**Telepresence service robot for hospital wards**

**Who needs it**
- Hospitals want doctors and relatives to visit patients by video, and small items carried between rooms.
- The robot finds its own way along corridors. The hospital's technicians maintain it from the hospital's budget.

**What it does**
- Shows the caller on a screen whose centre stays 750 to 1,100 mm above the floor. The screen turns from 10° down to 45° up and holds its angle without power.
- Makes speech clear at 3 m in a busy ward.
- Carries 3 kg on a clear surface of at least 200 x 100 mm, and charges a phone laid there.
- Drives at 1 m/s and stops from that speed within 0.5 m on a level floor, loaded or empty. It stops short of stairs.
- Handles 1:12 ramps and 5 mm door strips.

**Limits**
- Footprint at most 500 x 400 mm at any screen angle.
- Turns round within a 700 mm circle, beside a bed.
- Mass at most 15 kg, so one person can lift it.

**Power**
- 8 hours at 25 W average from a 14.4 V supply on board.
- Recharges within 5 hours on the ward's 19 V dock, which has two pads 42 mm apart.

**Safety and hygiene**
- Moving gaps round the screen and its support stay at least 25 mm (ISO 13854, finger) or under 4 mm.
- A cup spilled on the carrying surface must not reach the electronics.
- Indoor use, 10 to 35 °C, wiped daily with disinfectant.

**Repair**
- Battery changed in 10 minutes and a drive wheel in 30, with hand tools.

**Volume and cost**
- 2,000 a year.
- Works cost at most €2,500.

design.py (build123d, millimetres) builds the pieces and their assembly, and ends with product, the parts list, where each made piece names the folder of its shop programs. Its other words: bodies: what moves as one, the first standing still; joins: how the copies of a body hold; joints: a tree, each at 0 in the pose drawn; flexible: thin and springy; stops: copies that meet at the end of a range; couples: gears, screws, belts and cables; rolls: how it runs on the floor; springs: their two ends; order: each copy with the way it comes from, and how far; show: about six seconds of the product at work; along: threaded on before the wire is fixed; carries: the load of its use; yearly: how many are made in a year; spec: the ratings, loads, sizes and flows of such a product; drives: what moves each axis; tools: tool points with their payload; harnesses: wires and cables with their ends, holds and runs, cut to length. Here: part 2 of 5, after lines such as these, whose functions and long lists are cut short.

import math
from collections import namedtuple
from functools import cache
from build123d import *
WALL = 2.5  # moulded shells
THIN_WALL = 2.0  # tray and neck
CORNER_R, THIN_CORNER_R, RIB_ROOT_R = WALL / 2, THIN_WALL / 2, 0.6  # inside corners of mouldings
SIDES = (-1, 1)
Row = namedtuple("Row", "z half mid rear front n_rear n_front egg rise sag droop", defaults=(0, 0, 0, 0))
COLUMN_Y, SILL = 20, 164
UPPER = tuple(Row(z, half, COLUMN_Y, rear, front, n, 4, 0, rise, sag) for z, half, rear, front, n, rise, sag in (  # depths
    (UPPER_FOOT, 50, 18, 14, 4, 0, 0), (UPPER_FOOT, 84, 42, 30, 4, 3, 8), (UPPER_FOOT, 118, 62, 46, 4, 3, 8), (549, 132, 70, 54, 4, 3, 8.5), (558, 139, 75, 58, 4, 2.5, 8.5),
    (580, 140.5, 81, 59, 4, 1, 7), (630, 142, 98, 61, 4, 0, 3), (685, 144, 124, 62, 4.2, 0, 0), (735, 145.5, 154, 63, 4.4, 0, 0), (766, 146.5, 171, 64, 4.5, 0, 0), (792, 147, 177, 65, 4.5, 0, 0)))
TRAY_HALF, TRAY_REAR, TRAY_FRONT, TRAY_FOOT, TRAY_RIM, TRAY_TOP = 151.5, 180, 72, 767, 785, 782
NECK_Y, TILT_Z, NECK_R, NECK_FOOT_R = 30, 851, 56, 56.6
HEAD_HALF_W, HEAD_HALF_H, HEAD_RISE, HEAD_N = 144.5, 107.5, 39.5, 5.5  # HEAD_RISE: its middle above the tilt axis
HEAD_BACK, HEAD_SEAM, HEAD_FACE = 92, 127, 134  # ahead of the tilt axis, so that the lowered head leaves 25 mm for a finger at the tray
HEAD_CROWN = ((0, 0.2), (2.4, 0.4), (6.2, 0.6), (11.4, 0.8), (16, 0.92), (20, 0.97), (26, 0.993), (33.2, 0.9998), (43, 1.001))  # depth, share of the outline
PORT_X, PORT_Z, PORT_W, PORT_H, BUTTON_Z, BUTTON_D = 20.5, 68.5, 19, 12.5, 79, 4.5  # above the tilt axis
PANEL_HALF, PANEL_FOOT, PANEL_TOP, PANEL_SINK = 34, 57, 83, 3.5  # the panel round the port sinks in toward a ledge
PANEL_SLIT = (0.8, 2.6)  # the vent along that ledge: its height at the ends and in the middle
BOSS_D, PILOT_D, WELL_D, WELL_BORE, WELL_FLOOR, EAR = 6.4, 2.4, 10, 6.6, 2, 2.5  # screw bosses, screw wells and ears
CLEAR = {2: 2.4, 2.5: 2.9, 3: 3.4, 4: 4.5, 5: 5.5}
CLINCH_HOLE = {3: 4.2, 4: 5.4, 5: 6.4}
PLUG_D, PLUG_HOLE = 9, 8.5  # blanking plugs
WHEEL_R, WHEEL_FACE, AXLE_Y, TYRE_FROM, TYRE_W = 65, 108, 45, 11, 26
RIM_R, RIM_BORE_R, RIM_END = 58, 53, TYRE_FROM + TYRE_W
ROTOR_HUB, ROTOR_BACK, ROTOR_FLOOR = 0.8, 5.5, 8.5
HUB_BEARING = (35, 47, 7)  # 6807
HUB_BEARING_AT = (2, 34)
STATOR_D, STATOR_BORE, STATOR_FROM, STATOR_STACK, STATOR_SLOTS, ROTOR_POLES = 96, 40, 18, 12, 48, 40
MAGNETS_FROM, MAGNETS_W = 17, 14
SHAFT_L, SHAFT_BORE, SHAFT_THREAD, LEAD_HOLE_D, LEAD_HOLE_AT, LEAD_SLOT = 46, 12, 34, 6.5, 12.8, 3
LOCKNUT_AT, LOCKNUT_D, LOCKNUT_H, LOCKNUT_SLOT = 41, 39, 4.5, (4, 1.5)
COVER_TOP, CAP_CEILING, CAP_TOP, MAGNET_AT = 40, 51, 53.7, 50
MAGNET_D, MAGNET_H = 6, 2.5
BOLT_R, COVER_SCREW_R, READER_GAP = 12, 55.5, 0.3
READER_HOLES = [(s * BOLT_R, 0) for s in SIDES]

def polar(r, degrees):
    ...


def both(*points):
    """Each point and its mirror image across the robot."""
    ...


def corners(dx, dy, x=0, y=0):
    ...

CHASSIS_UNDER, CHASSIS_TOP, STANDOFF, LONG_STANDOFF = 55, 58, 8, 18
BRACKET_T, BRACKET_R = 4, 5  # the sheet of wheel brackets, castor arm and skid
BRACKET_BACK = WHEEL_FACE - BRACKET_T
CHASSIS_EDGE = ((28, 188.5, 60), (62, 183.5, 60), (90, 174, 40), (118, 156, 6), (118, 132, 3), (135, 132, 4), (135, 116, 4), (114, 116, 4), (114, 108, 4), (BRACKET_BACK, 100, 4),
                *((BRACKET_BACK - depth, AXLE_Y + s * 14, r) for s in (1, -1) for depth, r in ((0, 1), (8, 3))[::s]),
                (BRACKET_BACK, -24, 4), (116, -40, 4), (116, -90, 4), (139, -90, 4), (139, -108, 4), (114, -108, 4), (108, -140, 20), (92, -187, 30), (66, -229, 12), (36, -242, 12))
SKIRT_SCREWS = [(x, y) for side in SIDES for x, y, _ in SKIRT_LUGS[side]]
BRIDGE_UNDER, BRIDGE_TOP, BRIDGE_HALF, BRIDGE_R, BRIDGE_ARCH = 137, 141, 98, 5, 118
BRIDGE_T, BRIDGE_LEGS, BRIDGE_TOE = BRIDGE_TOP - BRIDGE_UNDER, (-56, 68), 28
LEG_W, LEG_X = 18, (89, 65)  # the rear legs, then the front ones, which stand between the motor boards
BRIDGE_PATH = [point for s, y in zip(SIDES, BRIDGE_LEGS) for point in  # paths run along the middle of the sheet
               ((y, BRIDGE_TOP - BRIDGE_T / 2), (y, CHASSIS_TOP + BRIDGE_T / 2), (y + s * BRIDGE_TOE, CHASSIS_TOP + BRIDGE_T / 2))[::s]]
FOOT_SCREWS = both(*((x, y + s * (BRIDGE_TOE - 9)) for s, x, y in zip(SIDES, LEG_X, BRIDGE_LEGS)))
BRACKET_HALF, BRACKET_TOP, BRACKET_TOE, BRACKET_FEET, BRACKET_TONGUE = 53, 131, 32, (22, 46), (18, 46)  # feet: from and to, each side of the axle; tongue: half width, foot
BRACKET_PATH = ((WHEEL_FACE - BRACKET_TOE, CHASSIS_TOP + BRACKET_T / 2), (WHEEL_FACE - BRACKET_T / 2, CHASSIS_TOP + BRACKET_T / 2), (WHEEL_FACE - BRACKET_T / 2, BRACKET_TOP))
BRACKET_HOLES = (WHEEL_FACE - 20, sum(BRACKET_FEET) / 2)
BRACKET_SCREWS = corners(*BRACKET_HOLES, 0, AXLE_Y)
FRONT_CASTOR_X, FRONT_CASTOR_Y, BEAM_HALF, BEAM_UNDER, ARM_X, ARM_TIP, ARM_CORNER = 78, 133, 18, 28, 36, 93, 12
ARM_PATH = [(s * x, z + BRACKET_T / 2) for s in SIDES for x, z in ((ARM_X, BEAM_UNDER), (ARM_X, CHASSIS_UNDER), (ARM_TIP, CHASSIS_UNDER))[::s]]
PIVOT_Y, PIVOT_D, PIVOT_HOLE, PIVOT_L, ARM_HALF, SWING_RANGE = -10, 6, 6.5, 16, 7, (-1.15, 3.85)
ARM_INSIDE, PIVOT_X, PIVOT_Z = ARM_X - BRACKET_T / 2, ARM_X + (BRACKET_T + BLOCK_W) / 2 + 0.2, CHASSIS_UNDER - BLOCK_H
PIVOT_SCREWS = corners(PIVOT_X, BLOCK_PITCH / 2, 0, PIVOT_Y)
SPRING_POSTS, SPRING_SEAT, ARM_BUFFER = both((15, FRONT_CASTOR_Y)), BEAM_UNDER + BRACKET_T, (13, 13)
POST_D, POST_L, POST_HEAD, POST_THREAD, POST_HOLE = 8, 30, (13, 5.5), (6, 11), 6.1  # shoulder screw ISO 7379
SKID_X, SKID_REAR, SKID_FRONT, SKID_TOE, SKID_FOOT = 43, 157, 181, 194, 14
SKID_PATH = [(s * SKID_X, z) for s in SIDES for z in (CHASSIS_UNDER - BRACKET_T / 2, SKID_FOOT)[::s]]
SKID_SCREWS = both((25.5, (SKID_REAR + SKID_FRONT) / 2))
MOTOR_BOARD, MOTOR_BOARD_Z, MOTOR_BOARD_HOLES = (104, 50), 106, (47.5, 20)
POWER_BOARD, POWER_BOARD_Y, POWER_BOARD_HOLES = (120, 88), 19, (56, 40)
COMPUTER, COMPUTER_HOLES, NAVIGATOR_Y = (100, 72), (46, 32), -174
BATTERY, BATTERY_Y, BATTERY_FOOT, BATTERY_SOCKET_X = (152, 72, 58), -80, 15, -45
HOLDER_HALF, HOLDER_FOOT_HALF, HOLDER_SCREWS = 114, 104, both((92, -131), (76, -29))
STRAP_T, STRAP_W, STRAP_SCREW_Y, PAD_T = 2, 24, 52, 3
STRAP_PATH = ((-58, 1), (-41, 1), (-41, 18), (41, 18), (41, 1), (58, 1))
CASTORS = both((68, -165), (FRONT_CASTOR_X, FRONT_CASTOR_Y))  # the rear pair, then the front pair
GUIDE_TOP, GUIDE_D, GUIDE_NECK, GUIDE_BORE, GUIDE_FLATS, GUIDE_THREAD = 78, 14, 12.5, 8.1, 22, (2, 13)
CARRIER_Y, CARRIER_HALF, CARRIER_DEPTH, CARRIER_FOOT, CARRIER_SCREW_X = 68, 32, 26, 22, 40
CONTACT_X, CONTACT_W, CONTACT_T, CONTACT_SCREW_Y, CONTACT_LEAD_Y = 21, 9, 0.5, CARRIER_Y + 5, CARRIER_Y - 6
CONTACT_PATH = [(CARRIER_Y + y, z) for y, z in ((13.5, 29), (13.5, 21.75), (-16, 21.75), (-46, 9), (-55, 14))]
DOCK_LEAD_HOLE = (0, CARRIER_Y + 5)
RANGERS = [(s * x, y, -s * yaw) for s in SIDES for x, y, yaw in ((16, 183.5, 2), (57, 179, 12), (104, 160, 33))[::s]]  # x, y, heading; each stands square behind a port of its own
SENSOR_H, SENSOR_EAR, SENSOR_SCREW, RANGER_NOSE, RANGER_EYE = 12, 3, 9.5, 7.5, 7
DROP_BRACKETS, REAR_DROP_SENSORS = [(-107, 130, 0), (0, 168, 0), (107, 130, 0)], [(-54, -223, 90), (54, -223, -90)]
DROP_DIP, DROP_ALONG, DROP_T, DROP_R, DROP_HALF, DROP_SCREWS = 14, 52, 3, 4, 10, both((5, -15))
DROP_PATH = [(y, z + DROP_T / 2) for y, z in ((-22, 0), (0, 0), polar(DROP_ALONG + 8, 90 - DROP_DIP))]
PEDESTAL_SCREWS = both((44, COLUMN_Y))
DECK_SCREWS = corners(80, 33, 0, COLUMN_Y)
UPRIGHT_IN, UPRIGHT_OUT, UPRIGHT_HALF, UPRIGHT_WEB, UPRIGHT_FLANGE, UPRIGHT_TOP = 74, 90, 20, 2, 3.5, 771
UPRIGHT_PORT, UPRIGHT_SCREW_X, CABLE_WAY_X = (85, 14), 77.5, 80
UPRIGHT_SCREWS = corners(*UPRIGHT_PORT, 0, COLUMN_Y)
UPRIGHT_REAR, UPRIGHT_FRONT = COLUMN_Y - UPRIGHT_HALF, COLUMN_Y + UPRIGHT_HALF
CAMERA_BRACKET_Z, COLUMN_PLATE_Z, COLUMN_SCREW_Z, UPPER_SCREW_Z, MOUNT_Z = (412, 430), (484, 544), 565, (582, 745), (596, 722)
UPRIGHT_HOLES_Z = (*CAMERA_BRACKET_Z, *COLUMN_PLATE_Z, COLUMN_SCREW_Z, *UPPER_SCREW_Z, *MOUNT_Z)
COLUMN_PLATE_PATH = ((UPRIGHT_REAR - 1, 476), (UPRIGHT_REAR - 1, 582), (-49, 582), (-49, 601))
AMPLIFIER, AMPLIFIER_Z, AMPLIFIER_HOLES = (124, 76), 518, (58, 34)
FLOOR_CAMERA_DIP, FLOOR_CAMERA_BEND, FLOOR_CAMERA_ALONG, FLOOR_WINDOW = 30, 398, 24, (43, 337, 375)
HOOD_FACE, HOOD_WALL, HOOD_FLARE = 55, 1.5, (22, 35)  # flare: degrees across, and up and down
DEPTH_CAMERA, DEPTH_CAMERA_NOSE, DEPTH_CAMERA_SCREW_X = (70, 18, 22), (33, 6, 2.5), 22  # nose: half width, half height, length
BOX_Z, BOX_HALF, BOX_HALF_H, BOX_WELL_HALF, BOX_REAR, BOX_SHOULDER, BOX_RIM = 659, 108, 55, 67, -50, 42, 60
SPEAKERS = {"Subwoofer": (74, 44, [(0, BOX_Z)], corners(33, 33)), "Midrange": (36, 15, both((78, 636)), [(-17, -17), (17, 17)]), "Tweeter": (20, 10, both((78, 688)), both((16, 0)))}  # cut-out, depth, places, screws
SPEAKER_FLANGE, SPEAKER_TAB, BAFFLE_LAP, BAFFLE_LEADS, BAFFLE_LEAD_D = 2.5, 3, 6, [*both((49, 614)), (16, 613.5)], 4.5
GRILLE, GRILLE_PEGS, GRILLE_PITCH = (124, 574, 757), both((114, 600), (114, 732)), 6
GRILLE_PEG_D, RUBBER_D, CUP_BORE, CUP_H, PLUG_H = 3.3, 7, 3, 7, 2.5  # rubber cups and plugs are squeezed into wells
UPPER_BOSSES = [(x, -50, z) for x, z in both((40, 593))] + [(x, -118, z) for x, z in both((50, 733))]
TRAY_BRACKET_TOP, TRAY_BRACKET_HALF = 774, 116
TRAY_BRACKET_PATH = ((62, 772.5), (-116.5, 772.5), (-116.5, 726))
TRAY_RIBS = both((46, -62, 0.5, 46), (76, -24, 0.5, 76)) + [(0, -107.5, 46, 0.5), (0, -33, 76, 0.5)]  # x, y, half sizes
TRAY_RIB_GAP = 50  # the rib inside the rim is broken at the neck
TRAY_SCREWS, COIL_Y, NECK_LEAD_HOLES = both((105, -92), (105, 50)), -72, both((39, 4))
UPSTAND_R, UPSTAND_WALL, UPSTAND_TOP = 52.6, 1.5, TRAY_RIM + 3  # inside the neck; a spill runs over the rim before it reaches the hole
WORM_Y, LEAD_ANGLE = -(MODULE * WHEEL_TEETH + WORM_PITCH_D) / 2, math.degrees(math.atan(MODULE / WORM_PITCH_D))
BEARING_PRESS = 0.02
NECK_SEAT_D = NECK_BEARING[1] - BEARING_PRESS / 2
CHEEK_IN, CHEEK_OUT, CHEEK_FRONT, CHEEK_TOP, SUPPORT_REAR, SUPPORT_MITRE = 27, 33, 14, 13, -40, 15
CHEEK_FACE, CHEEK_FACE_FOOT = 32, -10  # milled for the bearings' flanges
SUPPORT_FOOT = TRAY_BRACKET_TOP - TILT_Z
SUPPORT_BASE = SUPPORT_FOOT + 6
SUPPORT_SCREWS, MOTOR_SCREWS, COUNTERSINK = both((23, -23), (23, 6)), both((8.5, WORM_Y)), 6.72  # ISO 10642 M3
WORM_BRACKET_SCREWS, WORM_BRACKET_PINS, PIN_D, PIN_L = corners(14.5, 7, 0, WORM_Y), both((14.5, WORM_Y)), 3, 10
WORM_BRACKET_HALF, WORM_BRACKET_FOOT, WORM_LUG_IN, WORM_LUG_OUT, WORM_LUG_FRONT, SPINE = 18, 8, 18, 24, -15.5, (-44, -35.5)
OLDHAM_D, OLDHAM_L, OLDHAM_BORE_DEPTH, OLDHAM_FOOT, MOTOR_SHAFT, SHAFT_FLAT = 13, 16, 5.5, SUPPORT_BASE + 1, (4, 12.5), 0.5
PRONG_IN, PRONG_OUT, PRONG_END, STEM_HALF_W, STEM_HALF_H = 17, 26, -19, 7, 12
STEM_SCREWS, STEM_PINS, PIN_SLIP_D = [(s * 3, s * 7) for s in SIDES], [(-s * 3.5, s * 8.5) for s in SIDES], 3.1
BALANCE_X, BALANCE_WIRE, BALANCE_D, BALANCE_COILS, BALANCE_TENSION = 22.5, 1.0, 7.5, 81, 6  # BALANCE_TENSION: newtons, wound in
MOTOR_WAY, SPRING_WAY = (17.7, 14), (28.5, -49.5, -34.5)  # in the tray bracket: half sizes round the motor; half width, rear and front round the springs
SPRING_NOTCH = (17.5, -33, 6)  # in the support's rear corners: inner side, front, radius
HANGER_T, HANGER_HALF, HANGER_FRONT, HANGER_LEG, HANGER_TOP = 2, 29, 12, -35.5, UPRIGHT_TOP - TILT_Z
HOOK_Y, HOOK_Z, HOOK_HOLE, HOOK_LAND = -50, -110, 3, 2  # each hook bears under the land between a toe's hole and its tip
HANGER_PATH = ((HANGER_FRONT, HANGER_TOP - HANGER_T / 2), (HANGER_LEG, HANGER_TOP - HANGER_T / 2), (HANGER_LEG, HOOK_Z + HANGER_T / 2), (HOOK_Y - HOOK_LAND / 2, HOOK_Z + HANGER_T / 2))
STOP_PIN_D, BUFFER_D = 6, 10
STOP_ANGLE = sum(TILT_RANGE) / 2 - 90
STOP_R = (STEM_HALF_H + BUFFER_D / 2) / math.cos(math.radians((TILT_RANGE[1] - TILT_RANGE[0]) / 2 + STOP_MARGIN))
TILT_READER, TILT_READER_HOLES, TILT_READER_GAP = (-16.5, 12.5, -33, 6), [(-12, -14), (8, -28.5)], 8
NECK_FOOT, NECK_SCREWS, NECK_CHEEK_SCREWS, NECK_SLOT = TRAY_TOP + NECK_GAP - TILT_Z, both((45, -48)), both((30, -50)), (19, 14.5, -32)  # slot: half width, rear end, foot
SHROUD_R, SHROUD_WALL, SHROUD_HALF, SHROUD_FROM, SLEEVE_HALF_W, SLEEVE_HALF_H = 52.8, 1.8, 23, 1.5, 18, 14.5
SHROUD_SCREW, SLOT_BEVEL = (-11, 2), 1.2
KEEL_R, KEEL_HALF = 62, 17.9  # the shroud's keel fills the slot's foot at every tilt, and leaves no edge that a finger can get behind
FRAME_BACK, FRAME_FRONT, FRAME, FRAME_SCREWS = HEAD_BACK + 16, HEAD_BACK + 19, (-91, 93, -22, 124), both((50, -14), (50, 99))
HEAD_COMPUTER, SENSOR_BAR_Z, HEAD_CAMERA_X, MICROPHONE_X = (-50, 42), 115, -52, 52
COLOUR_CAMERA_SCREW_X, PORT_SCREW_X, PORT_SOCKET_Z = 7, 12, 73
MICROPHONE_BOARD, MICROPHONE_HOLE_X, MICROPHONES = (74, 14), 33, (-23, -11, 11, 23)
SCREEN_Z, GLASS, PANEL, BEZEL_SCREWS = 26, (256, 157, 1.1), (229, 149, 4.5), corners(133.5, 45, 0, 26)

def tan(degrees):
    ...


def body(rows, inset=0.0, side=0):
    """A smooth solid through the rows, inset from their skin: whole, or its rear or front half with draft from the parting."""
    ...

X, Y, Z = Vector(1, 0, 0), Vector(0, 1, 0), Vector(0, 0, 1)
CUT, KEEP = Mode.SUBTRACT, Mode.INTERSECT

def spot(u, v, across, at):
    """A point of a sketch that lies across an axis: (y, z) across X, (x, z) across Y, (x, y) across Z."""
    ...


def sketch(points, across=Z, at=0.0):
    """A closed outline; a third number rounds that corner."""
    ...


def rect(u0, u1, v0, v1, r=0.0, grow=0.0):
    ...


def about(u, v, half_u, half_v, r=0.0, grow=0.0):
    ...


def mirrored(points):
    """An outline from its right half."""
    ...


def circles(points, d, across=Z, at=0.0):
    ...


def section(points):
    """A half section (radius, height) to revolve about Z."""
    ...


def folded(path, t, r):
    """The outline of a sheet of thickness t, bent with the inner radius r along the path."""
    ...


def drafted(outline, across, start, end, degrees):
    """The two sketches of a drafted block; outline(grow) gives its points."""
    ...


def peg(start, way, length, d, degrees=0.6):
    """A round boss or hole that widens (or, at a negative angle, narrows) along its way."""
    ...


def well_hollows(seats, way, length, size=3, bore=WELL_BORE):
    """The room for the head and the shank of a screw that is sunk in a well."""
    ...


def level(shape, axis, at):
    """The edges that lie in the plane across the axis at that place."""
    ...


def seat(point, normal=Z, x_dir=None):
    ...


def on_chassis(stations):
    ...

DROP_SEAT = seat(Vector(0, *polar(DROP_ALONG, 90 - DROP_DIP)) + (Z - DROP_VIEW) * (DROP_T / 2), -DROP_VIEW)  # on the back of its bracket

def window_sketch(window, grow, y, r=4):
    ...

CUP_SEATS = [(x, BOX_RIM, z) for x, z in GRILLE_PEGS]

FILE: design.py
def make_speaker_cover():
    with BuildPart() as room:
        add(body(UPPER, -0.15, 1))
        add([peg(Vector(p) + Y * (WELL_FLOOR + 1), Y, 20, GRILLE_PEG_D) for p in CUP_SEATS], mode=CUT)
    with BuildPart() as piece:
        add(body(UPPER, -0.15 - THIN_WALL, 1))
        extrude(window_sketch(GRILLE, 0, UPRIGHT_FRONT, 22), 80, dir=Y, mode=KEEP)
        add(room.part, mode=CUT)
        extrude([sketch(about(k * GRILLE_PITCH, BOX_Z + row * 34, 1.25, 15), Y, BOX_RIM) for k in range(-17, 18) for row in (-1, 0, 1)], 40, dir=Y, mode=CUT)
    return piece.part


def tray_body(*steps):
    """A solid on the tray's outline, through (height, inset) steps."""
    return body(tuple(Row(z, TRAY_HALF - inset, COLUMN_Y, TRAY_REAR - inset, TRAY_FRONT - inset, 4.5, 4) for z, inset in steps))


TRAY_SEATS = [(x, y, TRAY_BRACKET_TOP) for x, y in TRAY_SCREWS]


def make_tray():
    under = TRAY_TOP - THIN_WALL
    with BuildPart() as rib:  # closes on the upper shells' edge
        add(tray_body((TRAY_FOOT, 6.6), (under + 1, 6.4)))
        add(tray_body((TRAY_FOOT - 1, 7.8), (under + 2, 8.05)), mode=CUT)
        loft(drafted(lambda g: about(0, NECK_Y + NECK_R, TRAY_RIB_GAP / 2, 20, 0, g), Z, under + 2, TRAY_FOOT - 1, 1), ruled=True, mode=CUT)
    with BuildPart() as piece:
        add(tray_body((TRAY_FOOT, 0), (TRAY_RIM - 4, 0.4), (TRAY_RIM - 1, 1.1), (TRAY_RIM, 2.6)))
        add(tray_body((TRAY_TOP, 5.4), (TRAY_TOP + 1, 4.3), (TRAY_RIM + 1, 3.2)), mode=CUT)
        add(tray_body((TRAY_FOOT - 1, 2.3), (under, 2.7)), mode=CUT)
        fillet(level(piece, Z, under), THIN_CORNER_R)
        add(rib.part)
        fillet(level(piece.edges(Select.NEW), Z, under), RIB_ROOT_R)
        for x, y, half_x, half_y in TRAY_RIBS:  # they stand on the bracket and carry the load
            loft(drafted(lambda g: about(x, y, half_x, half_y, 0, g), Z, TRAY_BRACKET_TOP, under + 1, 0.8), ruled=True)
        add([peg(p, Z, under + 1 - p[2], 12) for p in TRAY_SEATS])
        fillet(piece.edges(Select.NEW), THIN_CORNER_R)
        add(well_hollows(TRAY_SEATS, Z, 10, 4, 8.4), mode=CUT)
        add(peg((0, NECK_Y, under + 1), Z, UPSTAND_TOP - under - 1, 2 * (UPSTAND_R + UPSTAND_WALL), -0.6))
        fillet(piece.edges(Select.NEW), THIN_CORNER_R)
        add(peg((0, NECK_Y, under - 1), Z, 20, 2 * UPSTAND_R), mode=CUT)
    return piece.part


def box_sketches(inset):
    """The speaker box's shallow front, and the deep well that passes between the uprights."""
    return (drafted(lambda g: about(0, BOX_Z, BOX_HALF, BOX_HALF_H, 10, -g - inset), Y, BOX_RIM, BOX_SHOULDER + inset, 1.5),
            drafted(lambda g: about(0, BOX_Z, BOX_WELL_HALF, BOX_HALF_H - 5, 14, -g - inset), Y, BOX_SHOULDER + WALL + 0.5, BOX_REAR + inset, 1.5))


def box_body(inset):
    """The speaker box as a solid, inset from its skin; the wall stays even round its corners."""
    with BuildPart() as solid:
        for ends in box_sketches(inset):
            loft(ends, ruled=True)
        fillet(solid.edges(Select.NEW), CORNER_R + inset)
        shoulder = solid.faces().filter_by(Plane.XZ).sort_by(Axis.Y)[1]
        fillet(level(solid, Y, BOX_REAR + inset) + shoulder.outer_wire().edges(), CORNER_R + WALL - inset)
    return solid.part


def make_speaker_box():
    with BuildPart() as room:
        add(box_body(WALL))
        for x in (-34, 0, 34):
            loft(drafted(lambda g: about(x, BOX_Z, 0.6, BOX_HALF_H, 0, g), Y, BOX_REAR + 10, BOX_REAR, 0.8), ruled=True, mode=CUT)
            fillet(room.edges(Select.NEW).filter_by(lambda edge: edge.center().Y < BOX_REAR + 9), RIB_ROOT_R)
    with BuildPart() as piece:
        add(box_body(0))
        add(room.part, mode=CUT)
    return piece.part


SPEAKER_SCREWS = [(x + u, z - v) for _, _, where, screws in SPEAKERS.values() for x, z in where for u, v in screws]
MOUNTS = [(x, z) for z in MOUNT_Z for x, in both((UPRIGHT_SCREW_X,))]


def make_speaker_baffle():
    with BuildPart() as piece:
        loft(drafted(lambda g: about(0, BOX_Z, BOX_HALF, BOX_HALF_H, 10, -g - WALL - 0.1), Y, BOX_RIM, BOX_RIM - BAFFLE_LAP, 1.5), ruled=True)  # the lip that is bonded into the box
        loft(drafted(lambda g: about(0, BOX_Z, BOX_HALF, BOX_HALF_H, 10, g - WALL - 1.7), Y, BOX_RIM, BOX_RIM - BAFFLE_LAP, 1), ruled=True, mode=CUT)
        extrude([sketch(about(0, BOX_Z, BOX_HALF, BOX_HALF_H, 10), Y, BOX_RIM)] + [sketch(about(s * UPRIGHT_SCREW_X, BOX_Z, 7, MOUNT_Z[1] - BOX_Z + 6, 5), Y, BOX_RIM) for s in SIDES], WALL, dir=Y)
        add([peg((x, BOX_RIM - 5.5, z), Y, 6, BOSS_D) for x, z in SPEAKER_SCREWS])
        add([peg((x, BOX_RIM - 5.5, z), Y, 8, PILOT_D, -0.6) for x, z in SPEAKER_SCREWS], mode=CUT)
        for d, _, where, _ in SPEAKERS.values():
            extrude(circles(where, d + 0.6, Y, BOX_RIM), WALL, mode=CUT)
        extrude(circles(MOUNTS, CLEAR[3], Y, BOX_RIM) + circles(BAFFLE_LEADS, BAFFLE_LEAD_D, Y, BOX_RIM), WALL, mode=CUT)  # the leads are potted in their holes
    return piece.part


# ---------------------------------------------------------------- neck and head shells, built round the tilt axis
def dome_section(inset, foot=NECK_FOOT):
    r = NECK_R - inset
    edge = [(0, 0, r), (0, 0, foot), (NECK_FOOT_R - inset, 0, foot), (r, 0, 0)]
    return Face(Wire([*(Edge.make_line(a, b) for a, b in zip(edge, edge[1:])), Edge.make_three_point_arc(edge[-1], spot(*polar(r, 45), Y, 0), edge[0])]))


def dome(side, bosses):
    turn = Axis((0, 0, 0), Z * side)
    with BuildPart() as room:
        revolve(dome_section(THIN_WALL, NECK_FOOT - 1), turn, 180)
        add(bosses, mode=CUT)
    with BuildPart() as piece:
        revolve(dome_section(0), turn, 180)
        add(room.part, mode=CUT)
    return piece.part


NECK_SEATS = [(x, 0, z) for x, z in NECK_SCREWS] + [(x, CHEEK_FRONT, z) for x, z in NECK_CHEEK_SCREWS]


def make_rear_neck_shell():
    with BuildPart() as piece:
        add(dome(-1, [peg(p, -Y, 45, BOSS_D - 0.6) for p in NECK_SEATS[:2]]))
        add([peg(p, -Y, 24, PILOT_D, -0.5) for p in NECK_SEATS[:2]], mode=CUT)
    return piece.part


def make_front_neck_shell():
    half, rear, foot = NECK_SLOT
    with BuildPart() as piece:
        add(dome(1, [peg(p, Y, 45, WELL_D) for p in NECK_SEATS]))
        add(well_hollows(NECK_SEATS, Y, 45), mode=CUT)
        loft(drafted(lambda g: rect(-half, half, foot, 70, 2, g), Y, rear, 60, 1), ruled=True, mode=CUT)
        outside = lambda p: Vector(p.X, p.Y, max(p.Z, 0)).length > NECK_R - 0.1
        chamfer([edge for edge in piece.edges(Select.NEW) if outside(edge @ 0.5)], SLOT_BEVEL)
    return piece.part


def keel_sketches(inset):
    return drafted(lambda g: rect(inset - KEEL_HALF, KEEL_HALF - inset, -70, 5 - SLEEVE_HALF_H, 0, -g), Y, SHROUD_FROM, KEEL_R + 2, 0.6)


def sleeve_sketches(inset, rear=40):
    return drafted(lambda g: about(0, 0, SLEEVE_HALF_W - 0.4, SLEEVE_HALF_H - 0.4, 4, g - inset), Y, FRAME_BACK, rear, 0.6)


def make_neck_shroud():
    boss, keels = spot(*SHROUD_SCREW, Y, FRAME_BACK - 8), []
    for inset in (0, SHROUD_WALL):
        with BuildPart() as keel:
            Sphere(KEEL_R - inset, rotation=(0, 0, -90))
            loft(keel_sketches(inset), ruled=True, mode=KEEP)
            if inset:
                fillet(keel.edges().sort_by(SortBy.LENGTH)[-2:], THIN_CORNER_R)
        keels.append(keel.part)
    with BuildPart() as piece:
        Sphere(SHROUD_R, rotation=(0, 0, -90))
        loft(drafted(lambda g: rect(-SHROUD_HALF, SHROUD_HALF, -SLEEVE_HALF_H - 8, 70, 0, -g), Y, SHROUD_FROM, 60, 1), ruled=True, mode=KEEP)
        loft(sleeve_sketches(0), ruled=True)
        fillet(piece.edges(Select.NEW), THIN_CORNER_R)
        add(keels[0])
        add(keels[1], mode=CUT)
        loft(sleeve_sketches(SHROUD_WALL), ruled=True, mode=CUT)
        for x, z in corners(STEM_HALF_W + 0.4, STEM_HALF_H - 0.1):  # ribs centre it on the coupling's corners
            loft(drafted(lambda g: about(x, z, 1.5, 1.8, 0, -g), Y, FRAME_BACK, KEEL_R + 2, 0.6), ruled=True)
        loft(drafted(lambda g: about(0, 0, STEM_HALF_W, STEM_HALF_H, 0, 0.12 + g), Y, FRAME_BACK, 40, 0.5), ruled=True, mode=CUT)
        loft(drafted(lambda g: rect(1.5 - SLEEVE_HALF_W, boss.X, boss.Z - 0.8, boss.Z + 0.8, 0, g), Y, boss.Y, FRAME_BACK, 0.6), ruled=True)
        add(peg(boss, Y, 8, BOSS_D))
        add(peg(boss, Y, 8, PILOT_D, -0.5), mode=CUT)
        Sphere(SHROUD_R - SHROUD_WALL, rotation=(0, 0, -90), mode=CUT)
    return piece.part


def head_body(steps, inset=0.0):
    """A solid on the head's outline, through (distance from the tilt axis, share of the outline, inset) steps."""
    rows = tuple(Row(y, HEAD_HALF_W * share - less, 0, HEAD_HALF_H * share - less, HEAD_HALF_H * share - less, HEAD_N, HEAD_N) for y, share, less in steps)
    return seat((0, 0, HEAD_RISE), Y) * body(rows, inset)


CROWN = [(HEAD_BACK + depth, share, 0) for depth, share in HEAD_CROWN]
BEZEL_SEATS = [(x, HEAD_SEAM, z) for x, z in BEZEL_SCREWS]


def make_head_back():
    posts = [(x, FRAME_BACK, z) for x, z in FRAME_SCREWS]
    with BuildPart() as room:
        add(head_body(CROWN, WALL))
        add([peg(p, -Y, 30, BOSS_D) for p in posts + BEZEL_SEATS], mode=CUT)
    with BuildPart() as panel:
        extrude(sketch([(HEAD_BACK - 5, PANEL_FOOT), (HEAD_BACK - 0.2, PANEL_FOOT), (HEAD_BACK + PANEL_SINK, PANEL_TOP), (HEAD_BACK - 5, PANEL_TOP)], X, -50), 100, dir=X)
        extrude(sketch(rect(-PANEL_HALF, PANEL_HALF, PANEL_FOOT - 10, PANEL_TOP, 4), Y, HEAD_BACK - 6), 20, dir=Y, mode=KEEP)
    with BuildPart() as piece:
        add(head_body(CROWN))
        extrude(sketch(about(0, HEAD_RISE, 200, 200), Y, HEAD_SEAM), 20, dir=Y, mode=CUT)
        add(room.part, mode=CUT)
        add([peg(p, -Y, 7.6, PILOT_D, -0.6) for p in posts] + [peg(p, -Y, 14, PILOT_D, -0.5) for p in BEZEL_SEATS], mode=CUT)
        add(panel.part, mode=CUT)
        openings = [sketch(about(PORT_X, PORT_Z, PORT_W / 2, PORT_H / 2, 1.5), Y, HEAD_BACK - 1), sketch(about(0, 0, SLEEVE_HALF_W, SLEEVE_HALF_H, 4, 0.4), Y, HEAD_BACK - 1)]
        extrude(openings + circles([(PORT_X, BUTTON_Z)], BUTTON_D + 0.6, Y, HEAD_BACK - 1), 12, dir=Y, mode=CUT)
        with BuildSketch(Plane.XZ.offset(-HEAD_BACK)):
            with BuildLine():
                ends = both((PANEL_HALF, PANEL_TOP + PANEL_SLIT[0]))
                Polyline(ends[0], *both((PANEL_HALF, PANEL_TOP - 0.2)), ends[1])
                ThreePointArc(ends[1], (0, PANEL_TOP + PANEL_SLIT[1]), ends[0])
            make_face()
        extrude(amount=-10, mode=CUT)
    return piece.part


def make_head_bezel():
    under = HEAD_FACE - WALL
    with BuildPart() as piece:
        add(head_body([(HEAD_SEAM, 1, 0), (HEAD_SEAM + 2, 1, 0.03), (HEAD_FACE - 3, 1, 0.3), (HEAD_FACE - 0.8, 1, 1.2), (HEAD_FACE, 1, 3)]))
        add(head_body([(HEAD_SEAM - 1, 1, 2.3), (under, 1, 2.7)]), mode=CUT)
        add([peg(p, Y, under + 0.5 - HEAD_SEAM, WELL_D) for p in BEZEL_SEATS])
        add(well_hollows(BEZEL_SEATS, Y, 10), mode=CUT)
        extrude(sketch(about(0, SCREEN_Z, GLASS[0] / 2, GLASS[1] / 2, 20, 0.5), Y, HEAD_FACE - GLASS[2] - 0.1), 5, dir=Y, mode=CUT)
        openings = [sketch(about(0, SCREEN_Z, PANEL[0] / 2, PANEL[1] / 2, 0.5, 0.6), Y, under), sketch(about(HEAD_CAMERA_X, SENSOR_BAR_Z, *DEPTH_CAMERA_NOSE[:2], 5, 0.6), Y, under)]
        extrude(openings + circles([(0, SENSOR_BAR_Z)], 10.2, Y, under) + circles([(MICROPHONE_X + x, SENSOR_BAR_Z) for x in MICROPHONES], 1.6, Y, under), 5, dir=Y, mode=CUT)
    return piece.part


# ---------------------------------------------------------------- frame: sheet and profiles
BOLTS = [polar(BOLT_R, 45 + 90 * k) for k in range(4)]
SENSOR_SCREWS = [(x + dx, y + dy) for x, y, heading in RANGERS + REAR_DROP_SENSORS for dx, dy in [polar(SENSOR_SCREW, heading - 90)]]
DROP_BRACKET_SCREWS = [tuple((place * Pos(*p)).position)[:2] for place in on_chassis(DROP_BRACKETS) for p in DROP_SCREWS]
STRAP_SCREWS = [(0, BATTERY_Y + s * STRAP_SCREW_Y) for s in SIDES]
CARRIER_SCREWS = both((CARRIER_SCREW_X, CARRIER_Y))
CHASSIS_TAPPED = {3: SENSOR_SCREWS + DROP_BRACKET_SCREWS + STRAP_SCREWS + CARRIER_SCREWS + SKIRT_SCREWS, 4: PIVOT_SCREWS}
CHASSIS_STANDOFFS = corners(*POWER_BOARD_HOLES, 0, POWER_BOARD_Y) + corners(*COMPUTER_HOLES, 0, NAVIGATOR_Y)


def make_chassis():
    t = CHASSIS_TOP - CHASSIS_UNDER
    with BuildPart() as piece:
        extrude(sketch(mirrored(CHASSIS_EDGE)), t, dir=Z)
        windows = [about(0, BATTERY_Y, BATTERY[0] / 2, BATTERY[1] / 2, 4, 2), about(0, 33, 44, 17, 10), about(0, NAVIGATOR_Y, 36, 28, 8), about(*DOCK_LEAD_HOLE, 13, 6, 5)]
        bay = rect(ARM_INSIDE, ARM_TIP, FRONT_CASTOR_Y - BEAM_HALF - 10, FRONT_CASTOR_Y + BEAM_HALF, 0, 3)  # the castor arm rises through it
        windows += [[(s * x, y, r) for (x, y, _), r in zip(bay, (3, 20, ARM_CORNER + 3, 3))] for s in SIDES]
        extrude([sketch(w) for w in windows], t, dir=Z, mode=CUT)
        for d, where in ((GUIDE_D + 0.2, CASTORS[:2]), (CLINCH_HOLE[5], FOOT_SCREWS + BRACKET_SCREWS), (CLINCH_HOLE[4], HOLDER_SCREWS + SKID_SCREWS), (CLINCH_HOLE[3], CHASSIS_STANDOFFS), *CHASSIS_TAPPED.items(),
                         (POST_HOLE, SPRING_POSTS), (3.4, [p[:2] for p in RANGERS]), (7.4, [p[:2] for p in REAR_DROP_SENSORS])):
            extrude(circles(where, d), t, mode=CUT)
    return piece.part

def make_wheel_bracket():
    """Its tongue lies against the chassis's edge and sets the wheel straight."""
    (inner, outer), (tongue, foot), relief = BRACKET_FEET, BRACKET_TONGUE, CHASSIS_TOP + BRACKET_T + BRACKET_R + 3
    outline = mirrored([(BRACKET_HALF, BRACKET_TOP, 4), (BRACKET_HALF, relief + 9, 4), (outer, relief + 2, 4), (outer, 0), (inner, 0), (inner, relief, 1.8), (tongue, relief, 1.8), (tongue, foot, 4)])
    with BuildPart() as piece:
        extrude([sketch(folded(BRACKET_PATH, BRACKET_T, BRACKET_R), Y, at) for at in (-outer, inner)], outer - inner, dir=Y)
        extrude([sketch(rect(-BRACKET_HALF, BRACKET_HALF, relief - 3, BRACKET_TOP), X, BRACKET_BACK), sketch(rect(-tongue, tongue, foot, relief), X, BRACKET_BACK)], BRACKET_T, dir=X)
        extrude(sketch(outline, X), WHEEL_FACE, dir=X, mode=KEEP)
        for where, d in (([(y, WHEEL_R + z) for y, z in BOLTS], CLINCH_HOLE[4]), ([(0, WHEEL_R)], SHAFT_BORE), (corners(*MOTOR_BOARD_HOLES, 0, MOTOR_BOARD_Z), CLINCH_HOLE[3])):
            extrude(circles(where, d, X, BRACKET_BACK), BRACKET_T, mode=CUT)
        extrude(sketch(rect(-LEAD_SLOT / 2, LEAD_SLOT / 2, 0, WHEEL_R), X, BRACKET_BACK), BRACKET_T, dir=X, mode=CUT)  # the leads slip out here with the wheel
        extrude(circles([(BRACKET_HOLES[0], s * BRACKET_HOLES[1]) for s in SIDES], CLEAR[5], Z, CHASSIS_TOP), BRACKET_T, mode=CUT)
    return piece.part


def make_castor_arm():
    """A beam bent like a hat; the flat of each web runs back to a pivot."""
    root, end, low, high = FRONT_CASTOR_Y - BEAM_HALF, PIVOT_Y - ARM_HALF, SPRING_SEAT + BRACKET_R + 0.5, CHASSIS_UNDER - BRACKET_R - 0.5
    arm = [(root, low), (root - 5, low, 3), (root - 14, BEAM_UNDER, 6), (PIVOT_Y + 50, BEAM_UNDER, 20), (end, PIVOT_Z - ARM_HALF, 6), (end, PIVOT_Z + ARM_HALF + 1, 6),
           (PIVOT_Y + 50, PIVOT_Z - 2, 20), (root - 18, PIVOT_Z - 2, 6), (root - 5, high, 3), (root, high)]
    with BuildPart() as piece:
        extrude(sketch(folded(ARM_PATH, BRACKET_T, BRACKET_R), Y, root), 2 * BEAM_HALF, dir=Y)
        fillet([edge for edge in piece.edges().filter_by(Axis.Z) if abs(edge.center().X) > FRONT_CASTOR_X], ARM_CORNER)
        extrude([sketch(arm, X, s * ARM_X - BRACKET_T / 2) for s in SIDES], BRACKET_T, dir=X)
        extrude(circles([(PIVOT_Y, PIVOT_Z)], PIVOT_HOLE, X, -ARM_TIP), 2 * ARM_TIP, mode=CUT)
        extrude(circles(CASTORS[2:], GUIDE_D + 0.2, Z, CHASSIS_UNDER), BRACKET_T, mode=CUT)
        extrude([sketch(about(x, y, POST_D / 2 + 0.5, POST_D / 2 + 1.4, POST_D / 2)) for x, y in SPRING_POSTS], SPRING_SEAT, dir=Z, mode=CUT)
    return piece.part


def make_nose_skid():
    """Its two toes reach forward under the skirt."""
    runner = [(SKID_REAR, CHASSIS_TOP), (SKID_REAR, SKID_FOOT + 20, 6), (SKID_FRONT - 6, SKID_FOOT, 6), (SKID_TOE, SKID_FOOT, 3), (SKID_TOE, SKID_FOOT + 10, 3), (SKID_FRONT, SKID_FOOT + 15, 3), (SKID_FRONT, CHASSIS_TOP)]
    with BuildPart() as piece:
        extrude(sketch(folded(SKID_PATH, BRACKET_T, BRACKET_R), Y, SKID_REAR), SKID_TOE - SKID_REAR, dir=Y)
        extrude(sketch(runner, X), SKID_X + BRACKET_T, dir=X, both=True, mode=KEEP)
        extrude(circles(SKID_SCREWS, CLEAR[4], Z, CHASSIS_UNDER), -BRACKET_T, mode=CUT)
        extrude(circles([p for p in SENSOR_SCREWS if abs(p[0]) < SKID_X], CLEAR[4], Z, CHASSIS_UNDER), -BRACKET_T, mode=CUT)  # room for the tips of two sensors' screws
    return piece.part


def make_sensor_bracket():
    with BuildPart() as piece:
        extrude(sketch(folded(DROP_PATH, DROP_T, DROP_R), X, -DROP_HALF), 2 * DROP_HALF, dir=X)
        extrude(circles(DROP_SCREWS, CLEAR[3]), DROP_T, mode=CUT)
        extrude([DROP_SEAT * hole for hole in circles([(0, 0)], 7.4) + circles([(0, -SENSOR_SCREW)], 3)], -DROP_T, mode=CUT)
    return piece.part


def make_bridge():
    with BuildPart() as piece:
        extrude(sketch(folded(BRIDGE_PATH, BRIDGE_T, BRIDGE_R), X, -BRIDGE_HALF), 2 * BRIDGE_HALF, dir=X)
        for s, x in zip(SIDES, LEG_X):
            extrude(sketch(about(0, 0, x - LEG_W / 2, BRIDGE_ARCH, 16), Y), 100, dir=Y * s, mode=CUT)
        extrude([sketch(rect(s * (LEG_X[1] + LEG_W / 2), s * 120, BRIDGE_LEGS[1] - 10, 120, 2)) for s in SIDES], BRIDGE_TOP, dir=Z, mode=CUT)
        for where, d in ((UPRIGHT_SCREWS, CLEAR[5]), (DECK_SCREWS + PEDESTAL_SCREWS, 3), ([(0, COLUMN_Y)], 40)):
            extrude(circles(where, d, Z, BRIDGE_UNDER), BRIDGE_T, mode=CUT)
        extrude(circles(FOOT_SCREWS, CLEAR[5] + 1, Z, CHASSIS_TOP), BRIDGE_T, mode=CUT)
        extrude([sketch(about(s * (CABLE_WAY_X - 3), COLUMN_Y, 10, 7.5, 5), Z, BRIDGE_UNDER) for s in SIDES], BRIDGE_T, dir=Z, mode=CUT)
    return piece.part


def upright_outline():
    """A channel for the cables, with a screw port in each corner."""
    web, flange, lobe = UPRIGHT_OUT - UPRIGHT_WEB, UPRIGHT_HALF - UPRIGHT_FLANGE, 4.4
    half = [(UPRIGHT_OUT, UPRIGHT_HALF, 3), (UPRIGHT_IN, UPRIGHT_HALF, 0.5), (UPRIGHT_IN, flange, 0.5), (UPRIGHT_PORT[0] - lobe, flange, 0.5), (UPRIGHT_PORT[0] - lobe, UPRIGHT_PORT[1] - lobe, 4), (web, UPRIGHT_PORT[1] - lobe, 1.5)]
    return [(x - UPRIGHT_OUT, s * y, r) for s in (1, -1) for x, y, r in half[::s]]


UPRIGHT_PORTS = [(UPRIGHT_PORT[0] - UPRIGHT_OUT, s * UPRIGHT_PORT[1]) for s in SIDES]
UPRIGHT_L, PORT_THREAD = UPRIGHT_TOP - BRIDGE_TOP, 15


def make_upright():
    with BuildPart() as piece:
        extrude(sketch(upright_outline()), UPRIGHT_L, dir=Z)
        extrude(circles(UPRIGHT_PORTS, 4.2), UPRIGHT_L, mode=CUT)
        extrude(circles(UPRIGHT_PORTS, 5) + circles(UPRIGHT_PORTS, 5, Z, UPRIGHT_L - PORT_THREAD), PORT_THREAD, mode=CUT)
        extrude(circles([(UPRIGHT_SCREW_X - UPRIGHT_OUT, z - BRIDGE_TOP) for z in UPRIGHT_HOLES_Z], 3, Y, -UPRIGHT_HALF), 2 * UPRIGHT_HALF, mode=CUT)
    return piece.part


PLATE_SCREWS = [(x, z) for z in COLUMN_PLATE_Z for x, in both((UPRIGHT_SCREW_X,))]
CAMERA_BRACKET_SCREWS = [(x, z) for z in CAMERA_BRACKET_Z for x, in both((UPRIGHT_SCREW_X,))]


def make_column_plate():
    with BuildPart() as piece:
        extrude(sketch(folded(COLUMN_PLATE_PATH, 2, 2), X, -85), 170, dir=X)
        extrude(sketch(mirrored([(85, COLUMN_PLATE_PATH[0][1], 4), (85, 551, 4), (66, 551, 3), (66, 560, 4), (52, 570, 4), (52, COLUMN_PLATE_PATH[-1][1], 4)]), Y, 10), 80, dir=-Y, mode=KEEP)
        extrude(sketch(about(0, AMPLIFIER_Z, 46, 26, 8), Y, UPRIGHT_REAR), 2, dir=-Y, mode=CUT)
        extrude(circles(PLATE_SCREWS + [(x, z) for x, _, z in UPPER_BOSSES[:2]], CLEAR[3] + 0.4, Y, -60) + circles(corners(*AMPLIFIER_HOLES, 0, AMPLIFIER_Z), CLINCH_HOLE[3], Y, -60), 70, mode=CUT)
    return piece.part


CAMERA_TAB = Vector(0, *polar(1, -90 - FLOOR_CAMERA_DIP))
CAMERA_BEND = Vector(0, UPRIGHT_FRONT + 1, FLOOR_CAMERA_BEND)
CAMERA_BRACKET_PATH = ((CAMERA_BEND.Y, CAMERA_BRACKET_Z[1] + 8), (CAMERA_BEND.Y, CAMERA_BEND.Z), tuple(CAMERA_BEND + CAMERA_TAB * (FLOOR_CAMERA_ALONG + 10))[1:])
CAMERA_VIEW = X.cross(CAMERA_TAB)
FLOOR_CAMERA = CAMERA_BEND + CAMERA_TAB * FLOOR_CAMERA_ALONG + CAMERA_VIEW
FLOOR_CAMERA_PLACE = seat(FLOOR_CAMERA, CAMERA_VIEW)


def hood_sketches(grow):
    """Along the camera's view: the foot of the collar round its nose, the throat, and the far end of the funnel."""
    (half_w, half_h, nose), face, reach = DEPTH_CAMERA_NOSE, DEPTH_CAMERA[2], 30
    return [sketch(about(0, 0, half_w + far * tan(HOOD_FLARE[0]), half_h + far * tan(HOOD_FLARE[1]), 5, grow + play), Z, at)
            for at, far, play in ((face - nose, 0, 0.05), (face, 0, 0.15), (face + reach, reach, 0.15))]


def hood_flange(y, grow=0.0):
    """The outline of the hood's flange on an upright plane, seen along the view, in the camera's frame."""
    return FLOOR_CAMERA_PLACE.inverse() * Pos(0, 0, (HOOD_FACE - y) * tan(FLOOR_CAMERA_DIP)) * window_sketch(FLOOR_WINDOW, 3 + grow, y)


def make_camera_hood():
    """A matt black funnel, wider than the camera's view: no pane stands before its emitter and lens."""
    with BuildPart() as piece:
        loft(hood_sketches(HOOD_WALL), ruled=True)
        loft([hood_flange(y, 40) for y in (HOOD_FACE, HOOD_FACE + 50)], mode=CUT)
        loft([hood_flange(HOOD_FACE - HOOD_WALL, -0.1), hood_flange(HOOD_FACE)], ruled=True)
        loft(hood_sketches(0), ruled=True, mode=CUT)
    return piece.part


def make_camera_bracket():
    with BuildPart() as piece:
        extrude(sketch(folded(CAMERA_BRACKET_PATH, 2, 2), X, -84), 168, dir=X)
        extrude(sketch(mirrored([(32, 340), (32, CAMERA_BRACKET_Z[0] - 7, 2), (84, CAMERA_BRACKET_Z[0] - 7, 4), (84, CAMERA_BRACKET_PATH[0][1], 4)]), Y, 0), 60, dir=Y, mode=KEEP)
        extrude(circles(CAMERA_BRACKET_SCREWS, CLEAR[3] + 0.4, Y, UPRIGHT_FRONT), 2, mode=CUT)
        with BuildSketch(Plane(FLOOR_CAMERA, X, CAMERA_VIEW)):
            with Locations(*both((DEPTH_CAMERA_SCREW_X, 0))):
                Circle(CLEAR[3] / 2)
        extrude(amount=-2, mode=CUT)
    return piece.part


def make_tray_bracket():
    t, front = TRAY_BRACKET_TOP - UPRIGHT_TOP, TRAY_BRACKET_PATH[0][0]
    with BuildPart() as piece:
        extrude(sketch(folded(TRAY_BRACKET_PATH, t, t), X, -TRAY_BRACKET_HALF), 2 * TRAY_BRACKET_HALF, dir=X)
        extrude(sketch(mirrored([(62, -130), (62, -104, 4), (TRAY_BRACKET_HALF, -104, 12), (TRAY_BRACKET_HALF, front, 12)]), Z, 700), 100, dir=Z, mode=KEEP)
        (half, reach), (wide, rear, step) = MOTOR_WAY, SPRING_WAY
        neck = mirrored([(x, NECK_Y + y, 3) for x, y in ((wide, rear), (wide, step), (half, step), (half, WORM_Y + reach))])
        windows = [about(0, COIL_Y + 2, 40, 31, 14), neck] + [about(x + 1, y, 6, 10, 5) for x, y in NECK_LEAD_HOLES]
        extrude([sketch(w, Z, UPRIGHT_TOP) for w in windows], t, dir=Z, mode=CUT)
        for where, d in ((UPRIGHT_SCREWS, CLEAR[5] + 0.3), (TRAY_SCREWS, CLINCH_HOLE[4]), ([(x, NECK_Y + y) for x, y in SUPPORT_SCREWS], CLEAR[4])):
            extrude(circles(where, d, Z, UPRIGHT_TOP), t, mode=CUT)
        extrude(circles([(x, z) for x, _, z in UPPER_BOSSES[2:]], CLEAR[3] + 0.4, Y, UPPER_BOSSES[2][1]), t, mode=CUT)
    return piece.part


def make_spring_hanger():
    """Its two legs pass the tilt motor; the support's screws hold it under the tray bracket."""
    (inner, reach), tip = MOTOR_WAY, HANGER_PATH[-1][0]
    outline = mirrored([(inner, WORM_Y + reach, 3), (inner, tip, 2), (HANGER_HALF, tip, 2), (HANGER_HALF, HANGER_FRONT, 4)])
    with BuildPart() as piece:
        extrude(sketch(folded(HANGER_PATH, HANGER_T, HANGER_T), X, -HANGER_HALF), 2 * HANGER_HALF, dir=X)
        extrude(sketch(outline, Z, HOOK_Z), HANGER_TOP - HOOK_Z, dir=Z, mode=KEEP)
        extrude(circles(SUPPORT_SCREWS, CLEAR[4] + 0.3, Z, HANGER_TOP), -HANGER_T, mode=CUT)
        extrude(circles(both((BALANCE_X, HOOK_Y + (HOOK_LAND + HOOK_HOLE) / 2)), HOOK_HOLE, Z, HOOK_Z), HANGER_T, mode=CUT)
    return piece.part


def make_battery_strap():
    with BuildPart() as piece:
        extrude(sketch(folded(STRAP_PATH, STRAP_T, STRAP_T), X, -STRAP_W / 2), STRAP_W, dir=X)
        extrude(circles([(0, s * STRAP_SCREW_Y) for s in SIDES], CLEAR[3] + 0.6), STRAP_T, mode=CUT)
    return piece.part


def make_battery_pad():
    with BuildPart() as piece:
        extrude(sketch(about(0, 0, STRAP_W / 2, BATTERY[1] / 2 - 4, 2)), PAD_T, dir=Z)
    return piece.part


def make_charge_contact():
    with BuildPart() as piece:
        extrude(sketch(folded(CONTACT_PATH, CONTACT_T, 1), X, -CONTACT_W / 2), CONTACT_W, dir=X)
        extrude(circles([(0, CONTACT_SCREW_Y)], 3.2, Z, CARRIER_FOOT - CONTACT_T), CONTACT_T, mode=CUT)
    return piece.part


MICROPHONE_POSTS = [(MICROPHONE_X + s * MICROPHONE_HOLE_X, SENSOR_BAR_Z) for s in SIDES]
HEAD_COMPUTER_POSTS = corners(*COMPUTER_HOLES[::-1], *HEAD_COMPUTER)
HEAD_CAMERA_SCREWS = [(x + s * dx, SENSOR_BAR_Z) for x, dx in ((HEAD_CAMERA_X, DEPTH_CAMERA_SCREW_X), (0, COLOUR_CAMERA_SCREW_X)) for s in SIDES]
PORT_SCREWS = [(PORT_X + s * PORT_SCREW_X, PORT_SOCKET_Z) for s in SIDES]


def make_head_frame():
    t = FRAME_FRONT - FRAME_BACK
    with BuildPart() as piece:
        extrude(sketch(rect(*FRAME, 10), Y, FRAME_BACK), t, dir=Y)
        windows = [rect(STEM_HALF_W + 1.5, 20, -12, 12, 3), about(PORT_X, PORT_SOCKET_Z, 7, 4.5, 2), rect(44, 78, 8, 88, 8)]
        extrude([sketch(w, Y, FRAME_BACK) for w in windows], t, dir=Y, mode=CUT)
        for where, d in ((FRAME_SCREWS + HEAD_CAMERA_SCREWS + PORT_SCREWS + [SHROUD_SCREW], CLEAR[3]), (STEM_SCREWS, CLEAR[4]), (STEM_PINS, PIN_SLIP_D), (HEAD_COMPUTER_POSTS + MICROPHONE_POSTS, CLINCH_HOLE[3])):
            extrude(circles(where, d, Y, FRAME_BACK), t, mode=CUT)
    return piece.part


GASKET, GASKET_HOLE = (56, 15, 6.5), 5  # squeezed to 4.5 between board and bezel


def make_microphone_gasket():
    with BuildPart() as piece:
        extrude(sketch(about(0, 0, GASKET[0] / 2, GASKET[1] / 2, 2)), GASKET[2], dir=Z)
        extrude(circles([(x, 0) for x in MICROPHONES], GASKET_HOLE), GASKET[2], mode=CUT)
    return piece.part


# ---------------------------------------------------------------- hub motor
SEAT_R, LIP_R, SHAFT_SEAT_R = (HUB_BEARING[1] - BEARING_PRESS) / 2, HUB_BEARING[1] / 2 - 2, (HUB_BEARING[0] - 0.02) / 2
COVER_SHOULDER, SPIGOT_R = HUB_BEARING_AT[1] + HUB_BEARING[2] + 0.2, RIM_BORE_R - 0.02
COVER_SEAT_R = HUB_BEARING[1] / 2 + 0.02  # the cover slides over its bearing, so no force crosses the balls
COVER_SCREWS = [polar(COVER_SCREW_R, 60 * k) for k in range(6)]
SHAFT_STEPS = [(17, 0), (SHAFT_SEAT_R, 0.5), (SHAFT_SEAT_R, 9), (19.5, 9), (19.5, STATOR_FROM - 1.5), (21.5, STATOR_FROM - 1.5), (21.5, STATOR_FROM), (20.03, STATOR_FROM), (20.03, STATOR_FROM + STATOR_STACK), (19.5, STATOR_FROM + STATOR_STACK + 1),
               (19.5, HUB_BEARING_AT[1]), (SHAFT_SEAT_R, HUB_BEARING_AT[1]), (SHAFT_SEAT_R, LOCKNUT_AT - 1.5), (16.3, LOCKNUT_AT - 1.5), (16.3, LOCKNUT_AT + 0.5), (17, LOCKNUT_AT + 0.5), (17, SHAFT_L - 0.6), (16.4, SHAFT_L)]


def make_wheel_shaft():
    bore = SHAFT_BORE / 2
    with BuildPart() as piece:
        revolve(section([(bore, 0), *SHAFT_STEPS, (bore, SHAFT_L)]), Axis.Z)
        extrude(circles(BOLTS, CLEAR[4]), SHAFT_L, mode=CUT)
        extrude(circles([(0, LEAD_HOLE_AT)], LEAD_HOLE_D, Y), 25, mode=CUT)
        extrude(circles(READER_HOLES, 2, Z, SHAFT_L), -5, mode=CUT)
        extrude(circles(READER_HOLES, 1.6, Z, SHAFT_L), -6.5, mode=CUT)
    return piece.part


def make_wheel_locknut():
    with BuildPart() as piece:
        revolve(section(rect(SHAFT_THREAD / 2, LOCKNUT_D / 2, 0, LOCKNUT_H)), Axis.Z)
        extrude(sketch(about(0, 0, LOCKNUT_D, LOCKNUT_SLOT[0] / 2), Z, LOCKNUT_H), LOCKNUT_SLOT[1], dir=-Z, mode=CUT)  # for a face spanner
    return piece.part


def rotor_section(cast=False):
    """The rotor as turned, or as cast with stock on its seats."""
    back = [(26.8, ROTOR_HUB, 0.8), (27.2, ROTOR_BACK, 1), (RIM_R + 0.25, ROTOR_BACK, 1)]
    floor = [(RIM_BORE_R - 1.2, ROTOR_FLOOR, 1), (27.5, ROTOR_FLOOR), (26.5, ROTOR_FLOOR + 1)]
    outside = lambda z: RIM_R + 0.25 + (z - ROTOR_BACK) * tan(0.9)
    inside = lambda z: RIM_BORE_R - 1.2 + (z - ROTOR_FLOOR) * tan(1.8)
    shoulder, end = HUB_BEARING_AT[0], RIM_END + 0.5
    if cast:
        return [(LIP_R - 0.6, ROTOR_HUB), *back, (outside(end), end), (inside(end), end), *floor, (SEAT_R - 0.3, ROTOR_FLOOR + 1), (SEAT_R - 0.75, shoulder + 0.4), (LIP_R - 0.4, shoulder + 0.4)]
    return [(LIP_R, ROTOR_HUB), *back, (outside(TYRE_FROM), TYRE_FROM), (RIM_R, TYRE_FROM), (RIM_R, RIM_END - 0.3), (RIM_R - 0.3, RIM_END), (RIM_BORE_R + 0.3, RIM_END), (RIM_BORE_R, RIM_END - 0.3), (RIM_BORE_R, MAGNETS_FROM),
            (inside(MAGNETS_FROM), MAGNETS_FROM), *floor, (SEAT_R + 0.4, ROTOR_FLOOR + 1), (SEAT_R, ROTOR_FLOOR + 0.6), (SEAT_R, shoulder), (LIP_R, shoulder)]


def make_wheel_rotor():
    with BuildPart() as piece:
        revolve(section(rotor_section()), Axis.Z)
        extrude(circles(COVER_SCREWS, 2.5, Z, RIM_END), -6, mode=CUT)
        extrude(circles(COVER_SCREWS, 2.05, Z, RIM_END), -7.5, mode=CUT)
    return piece.part


def cover_section(cast=False):
    """The stepped cover as turned, or as cast with stock on its seats."""
    mouth, shoulder, spigot = HUB_BEARING_AT[1], COVER_SHOULDER, SPIGOT_R
    top = [(0, CAP_TOP), (23.6, CAP_TOP, 3), (24.4, 44.5, 0.8), (27.2, 44.5, 1.2), (27.6, COVER_TOP, 1.5)]
    under = [(50.4, mouth), (50, RIM_END + 0.5, 1), (27.4, RIM_END + 0.5, 1), (27, mouth)]
    if cast:
        return [*top, (RIM_R + 0.3, COVER_TOP), (RIM_R + 0.6, RIM_END - 0.4), (spigot + 0.6, RIM_END - 0.4, 0.6), (spigot + 0.35, mouth), *under, (SEAT_R - 0.3, mouth), (SEAT_R - 0.75, shoulder - 0.4), (LIP_R + 0.02, shoulder - 0.4), (LIP_R - 0.6, CAP_CEILING, 1), (0, CAP_CEILING)]
    pocket = [(MAGNET_D / 2 + 0.05, CAP_CEILING), (MAGNET_D / 2 + 0.05, MAGNET_AT + MAGNET_H), (0, MAGNET_AT + MAGNET_H)]
    return [*top, (RIM_R, COVER_TOP), (RIM_R, RIM_END), (spigot, RIM_END), (spigot, mouth + 0.4), (spigot - 0.4, mouth), *under, (COVER_SEAT_R + 0.4, mouth), (COVER_SEAT_R, mouth + 0.4), (COVER_SEAT_R, shoulder), (LIP_R, shoulder), (LIP_R - 0.6, CAP_CEILING, 1), *pocket]


def make_wheel_cover():
    with BuildPart() as piece:
        revolve(section(cover_section()), Axis.Z)
        extrude(circles(COVER_SCREWS, CLEAR[2.5], Z, RIM_END) + circles(BOLTS, PLUG_HOLE, Z, CAP_CEILING), 3, mode=CUT)
    return piece.part


def make_tyre():
    with BuildPart() as piece:
        revolve(section([(RIM_R + 0.03, TYRE_FROM), (WHEEL_R - 0.6, TYRE_FROM, 4), (WHEEL_R, TYRE_FROM + TYRE_W / 2), (WHEEL_R - 0.6, RIM_END, 4), (RIM_R + 0.03, RIM_END)]), Axis.Z)
    return piece.part


# ---------------------------------------------------------------- tilt drive
SUPPORT_OUTLINE = mirrored([(CHEEK_OUT, SUPPORT_FOOT, 1), (CHEEK_OUT, CHEEK_TOP, 1), (CHEEK_IN, CHEEK_TOP, 1), (CHEEK_IN, SUPPORT_BASE, 2)])
STOP = polar(STOP_R, STOP_ANGLE)


def make_tilt_support():
    slope = (CHEEK_TOP - SUPPORT_FOOT) * tan(SUPPORT_MITRE)
    with BuildPart() as piece:
        extrude(sketch(SUPPORT_OUTLINE, Y, SUPPORT_REAR), CHEEK_FRONT - SUPPORT_REAR, dir=Y)
        extrude(sketch([(SUPPORT_REAR, SUPPORT_FOOT), (SUPPORT_REAR + slope, CHEEK_TOP), (SUPPORT_REAR, CHEEK_TOP)], X, -CHEEK_OUT), 2 * CHEEK_OUT, dir=X, mode=CUT)
        extrude(circles([(0, 0)], NECK_SEAT_D, X, -CHEEK_OUT) + circles([STOP], STOP_PIN_D - 0.02, X, -CHEEK_OUT), 2 * CHEEK_OUT, mode=CUT)
        extrude([sketch(rect(s * CHEEK_FACE, s * 40, CHEEK_FACE_FOOT, CHEEK_TOP), Y, SUPPORT_REAR) for s in SIDES], CHEEK_FRONT - SUPPORT_REAR, dir=Y, mode=CUT)
        inner, front, r = SPRING_NOTCH
        extrude([sketch(rect(s * inner, s * (CHEEK_OUT + 2 * r), SUPPORT_REAR - 2 * r, front, r), Z, SUPPORT_FOOT) for s in SIDES], -SUPPORT_FOOT, dir=Z, mode=CUT)
        extrude(circles(TILT_READER_HOLES, 3, X, -CHEEK_OUT), CHEEK_OUT - CHEEK_IN, mode=CUT)
        for where, d in ((SUPPORT_SCREWS, 4), (MOTOR_SCREWS + WORM_BRACKET_SCREWS, CLEAR[3]), (WORM_BRACKET_PINS, PIN_D), ([(0, WORM_Y)], 7.2)):
            extrude(circles(where, d, Z, SUPPORT_FOOT), SUPPORT_BASE - SUPPORT_FOOT, mode=CUT)
        add([peg((x, y, SUPPORT_BASE), -Z, 2, COUNTERSINK, -45) for x, y in MOTOR_SCREWS], mode=CUT)
        extrude(circles(NECK_CHEEK_SCREWS, 3, Y, CHEEK_FRONT), -7, mode=CUT)
        extrude(circles(NECK_CHEEK_SCREWS, 2.5, Y, CHEEK_FRONT), -9, mode=CUT)
    return piece.part


WORM_BRACKET_GAPS = ((SUPPORT_BASE + WORM_BRACKET_FOOT, -WORM_LUG_OUT), (-WORM_LUG_IN, WORM_LUG_IN))  # over the foot, and between the lugs


def make_worm_bracket():
    with BuildPart() as piece:
        extrude(sketch(rect(SPINE[0], WORM_LUG_FRONT, SUPPORT_BASE, WORM_LUG_OUT), X, -WORM_BRACKET_HALF), 2 * WORM_BRACKET_HALF, dir=X)
        extrude([sketch(rect(SPINE[1], WORM_LUG_FRONT, *gap), X, -WORM_BRACKET_HALF) for gap in WORM_BRACKET_GAPS], 2 * WORM_BRACKET_HALF, dir=X, mode=CUT)
        extrude(circles([(0, WORM_Y)], NECK_SEAT_D, Z, -WORM_LUG_OUT), 2 * WORM_LUG_OUT, mode=CUT)
        for where, d in ((WORM_BRACKET_SCREWS, 3), (WORM_BRACKET_PINS, PIN_D), ([(0, WORM_Y)], OLDHAM_D + 2)):
            extrude(circles(where, d, Z, SUPPORT_BASE), WORM_BRACKET_FOOT, mode=CUT)
    return piece.part


COUPLING_OUTLINE = mirrored([(8, 24, 5.5), (PRONG_IN, 17, 5.5), (PRONG_IN, PRONG_END, 1), (PRONG_OUT, PRONG_END, 1), (PRONG_OUT, 23, 4), (STEM_HALF_W, 37, 6), (STEM_HALF_W, FRAME_BACK, 0.5)])
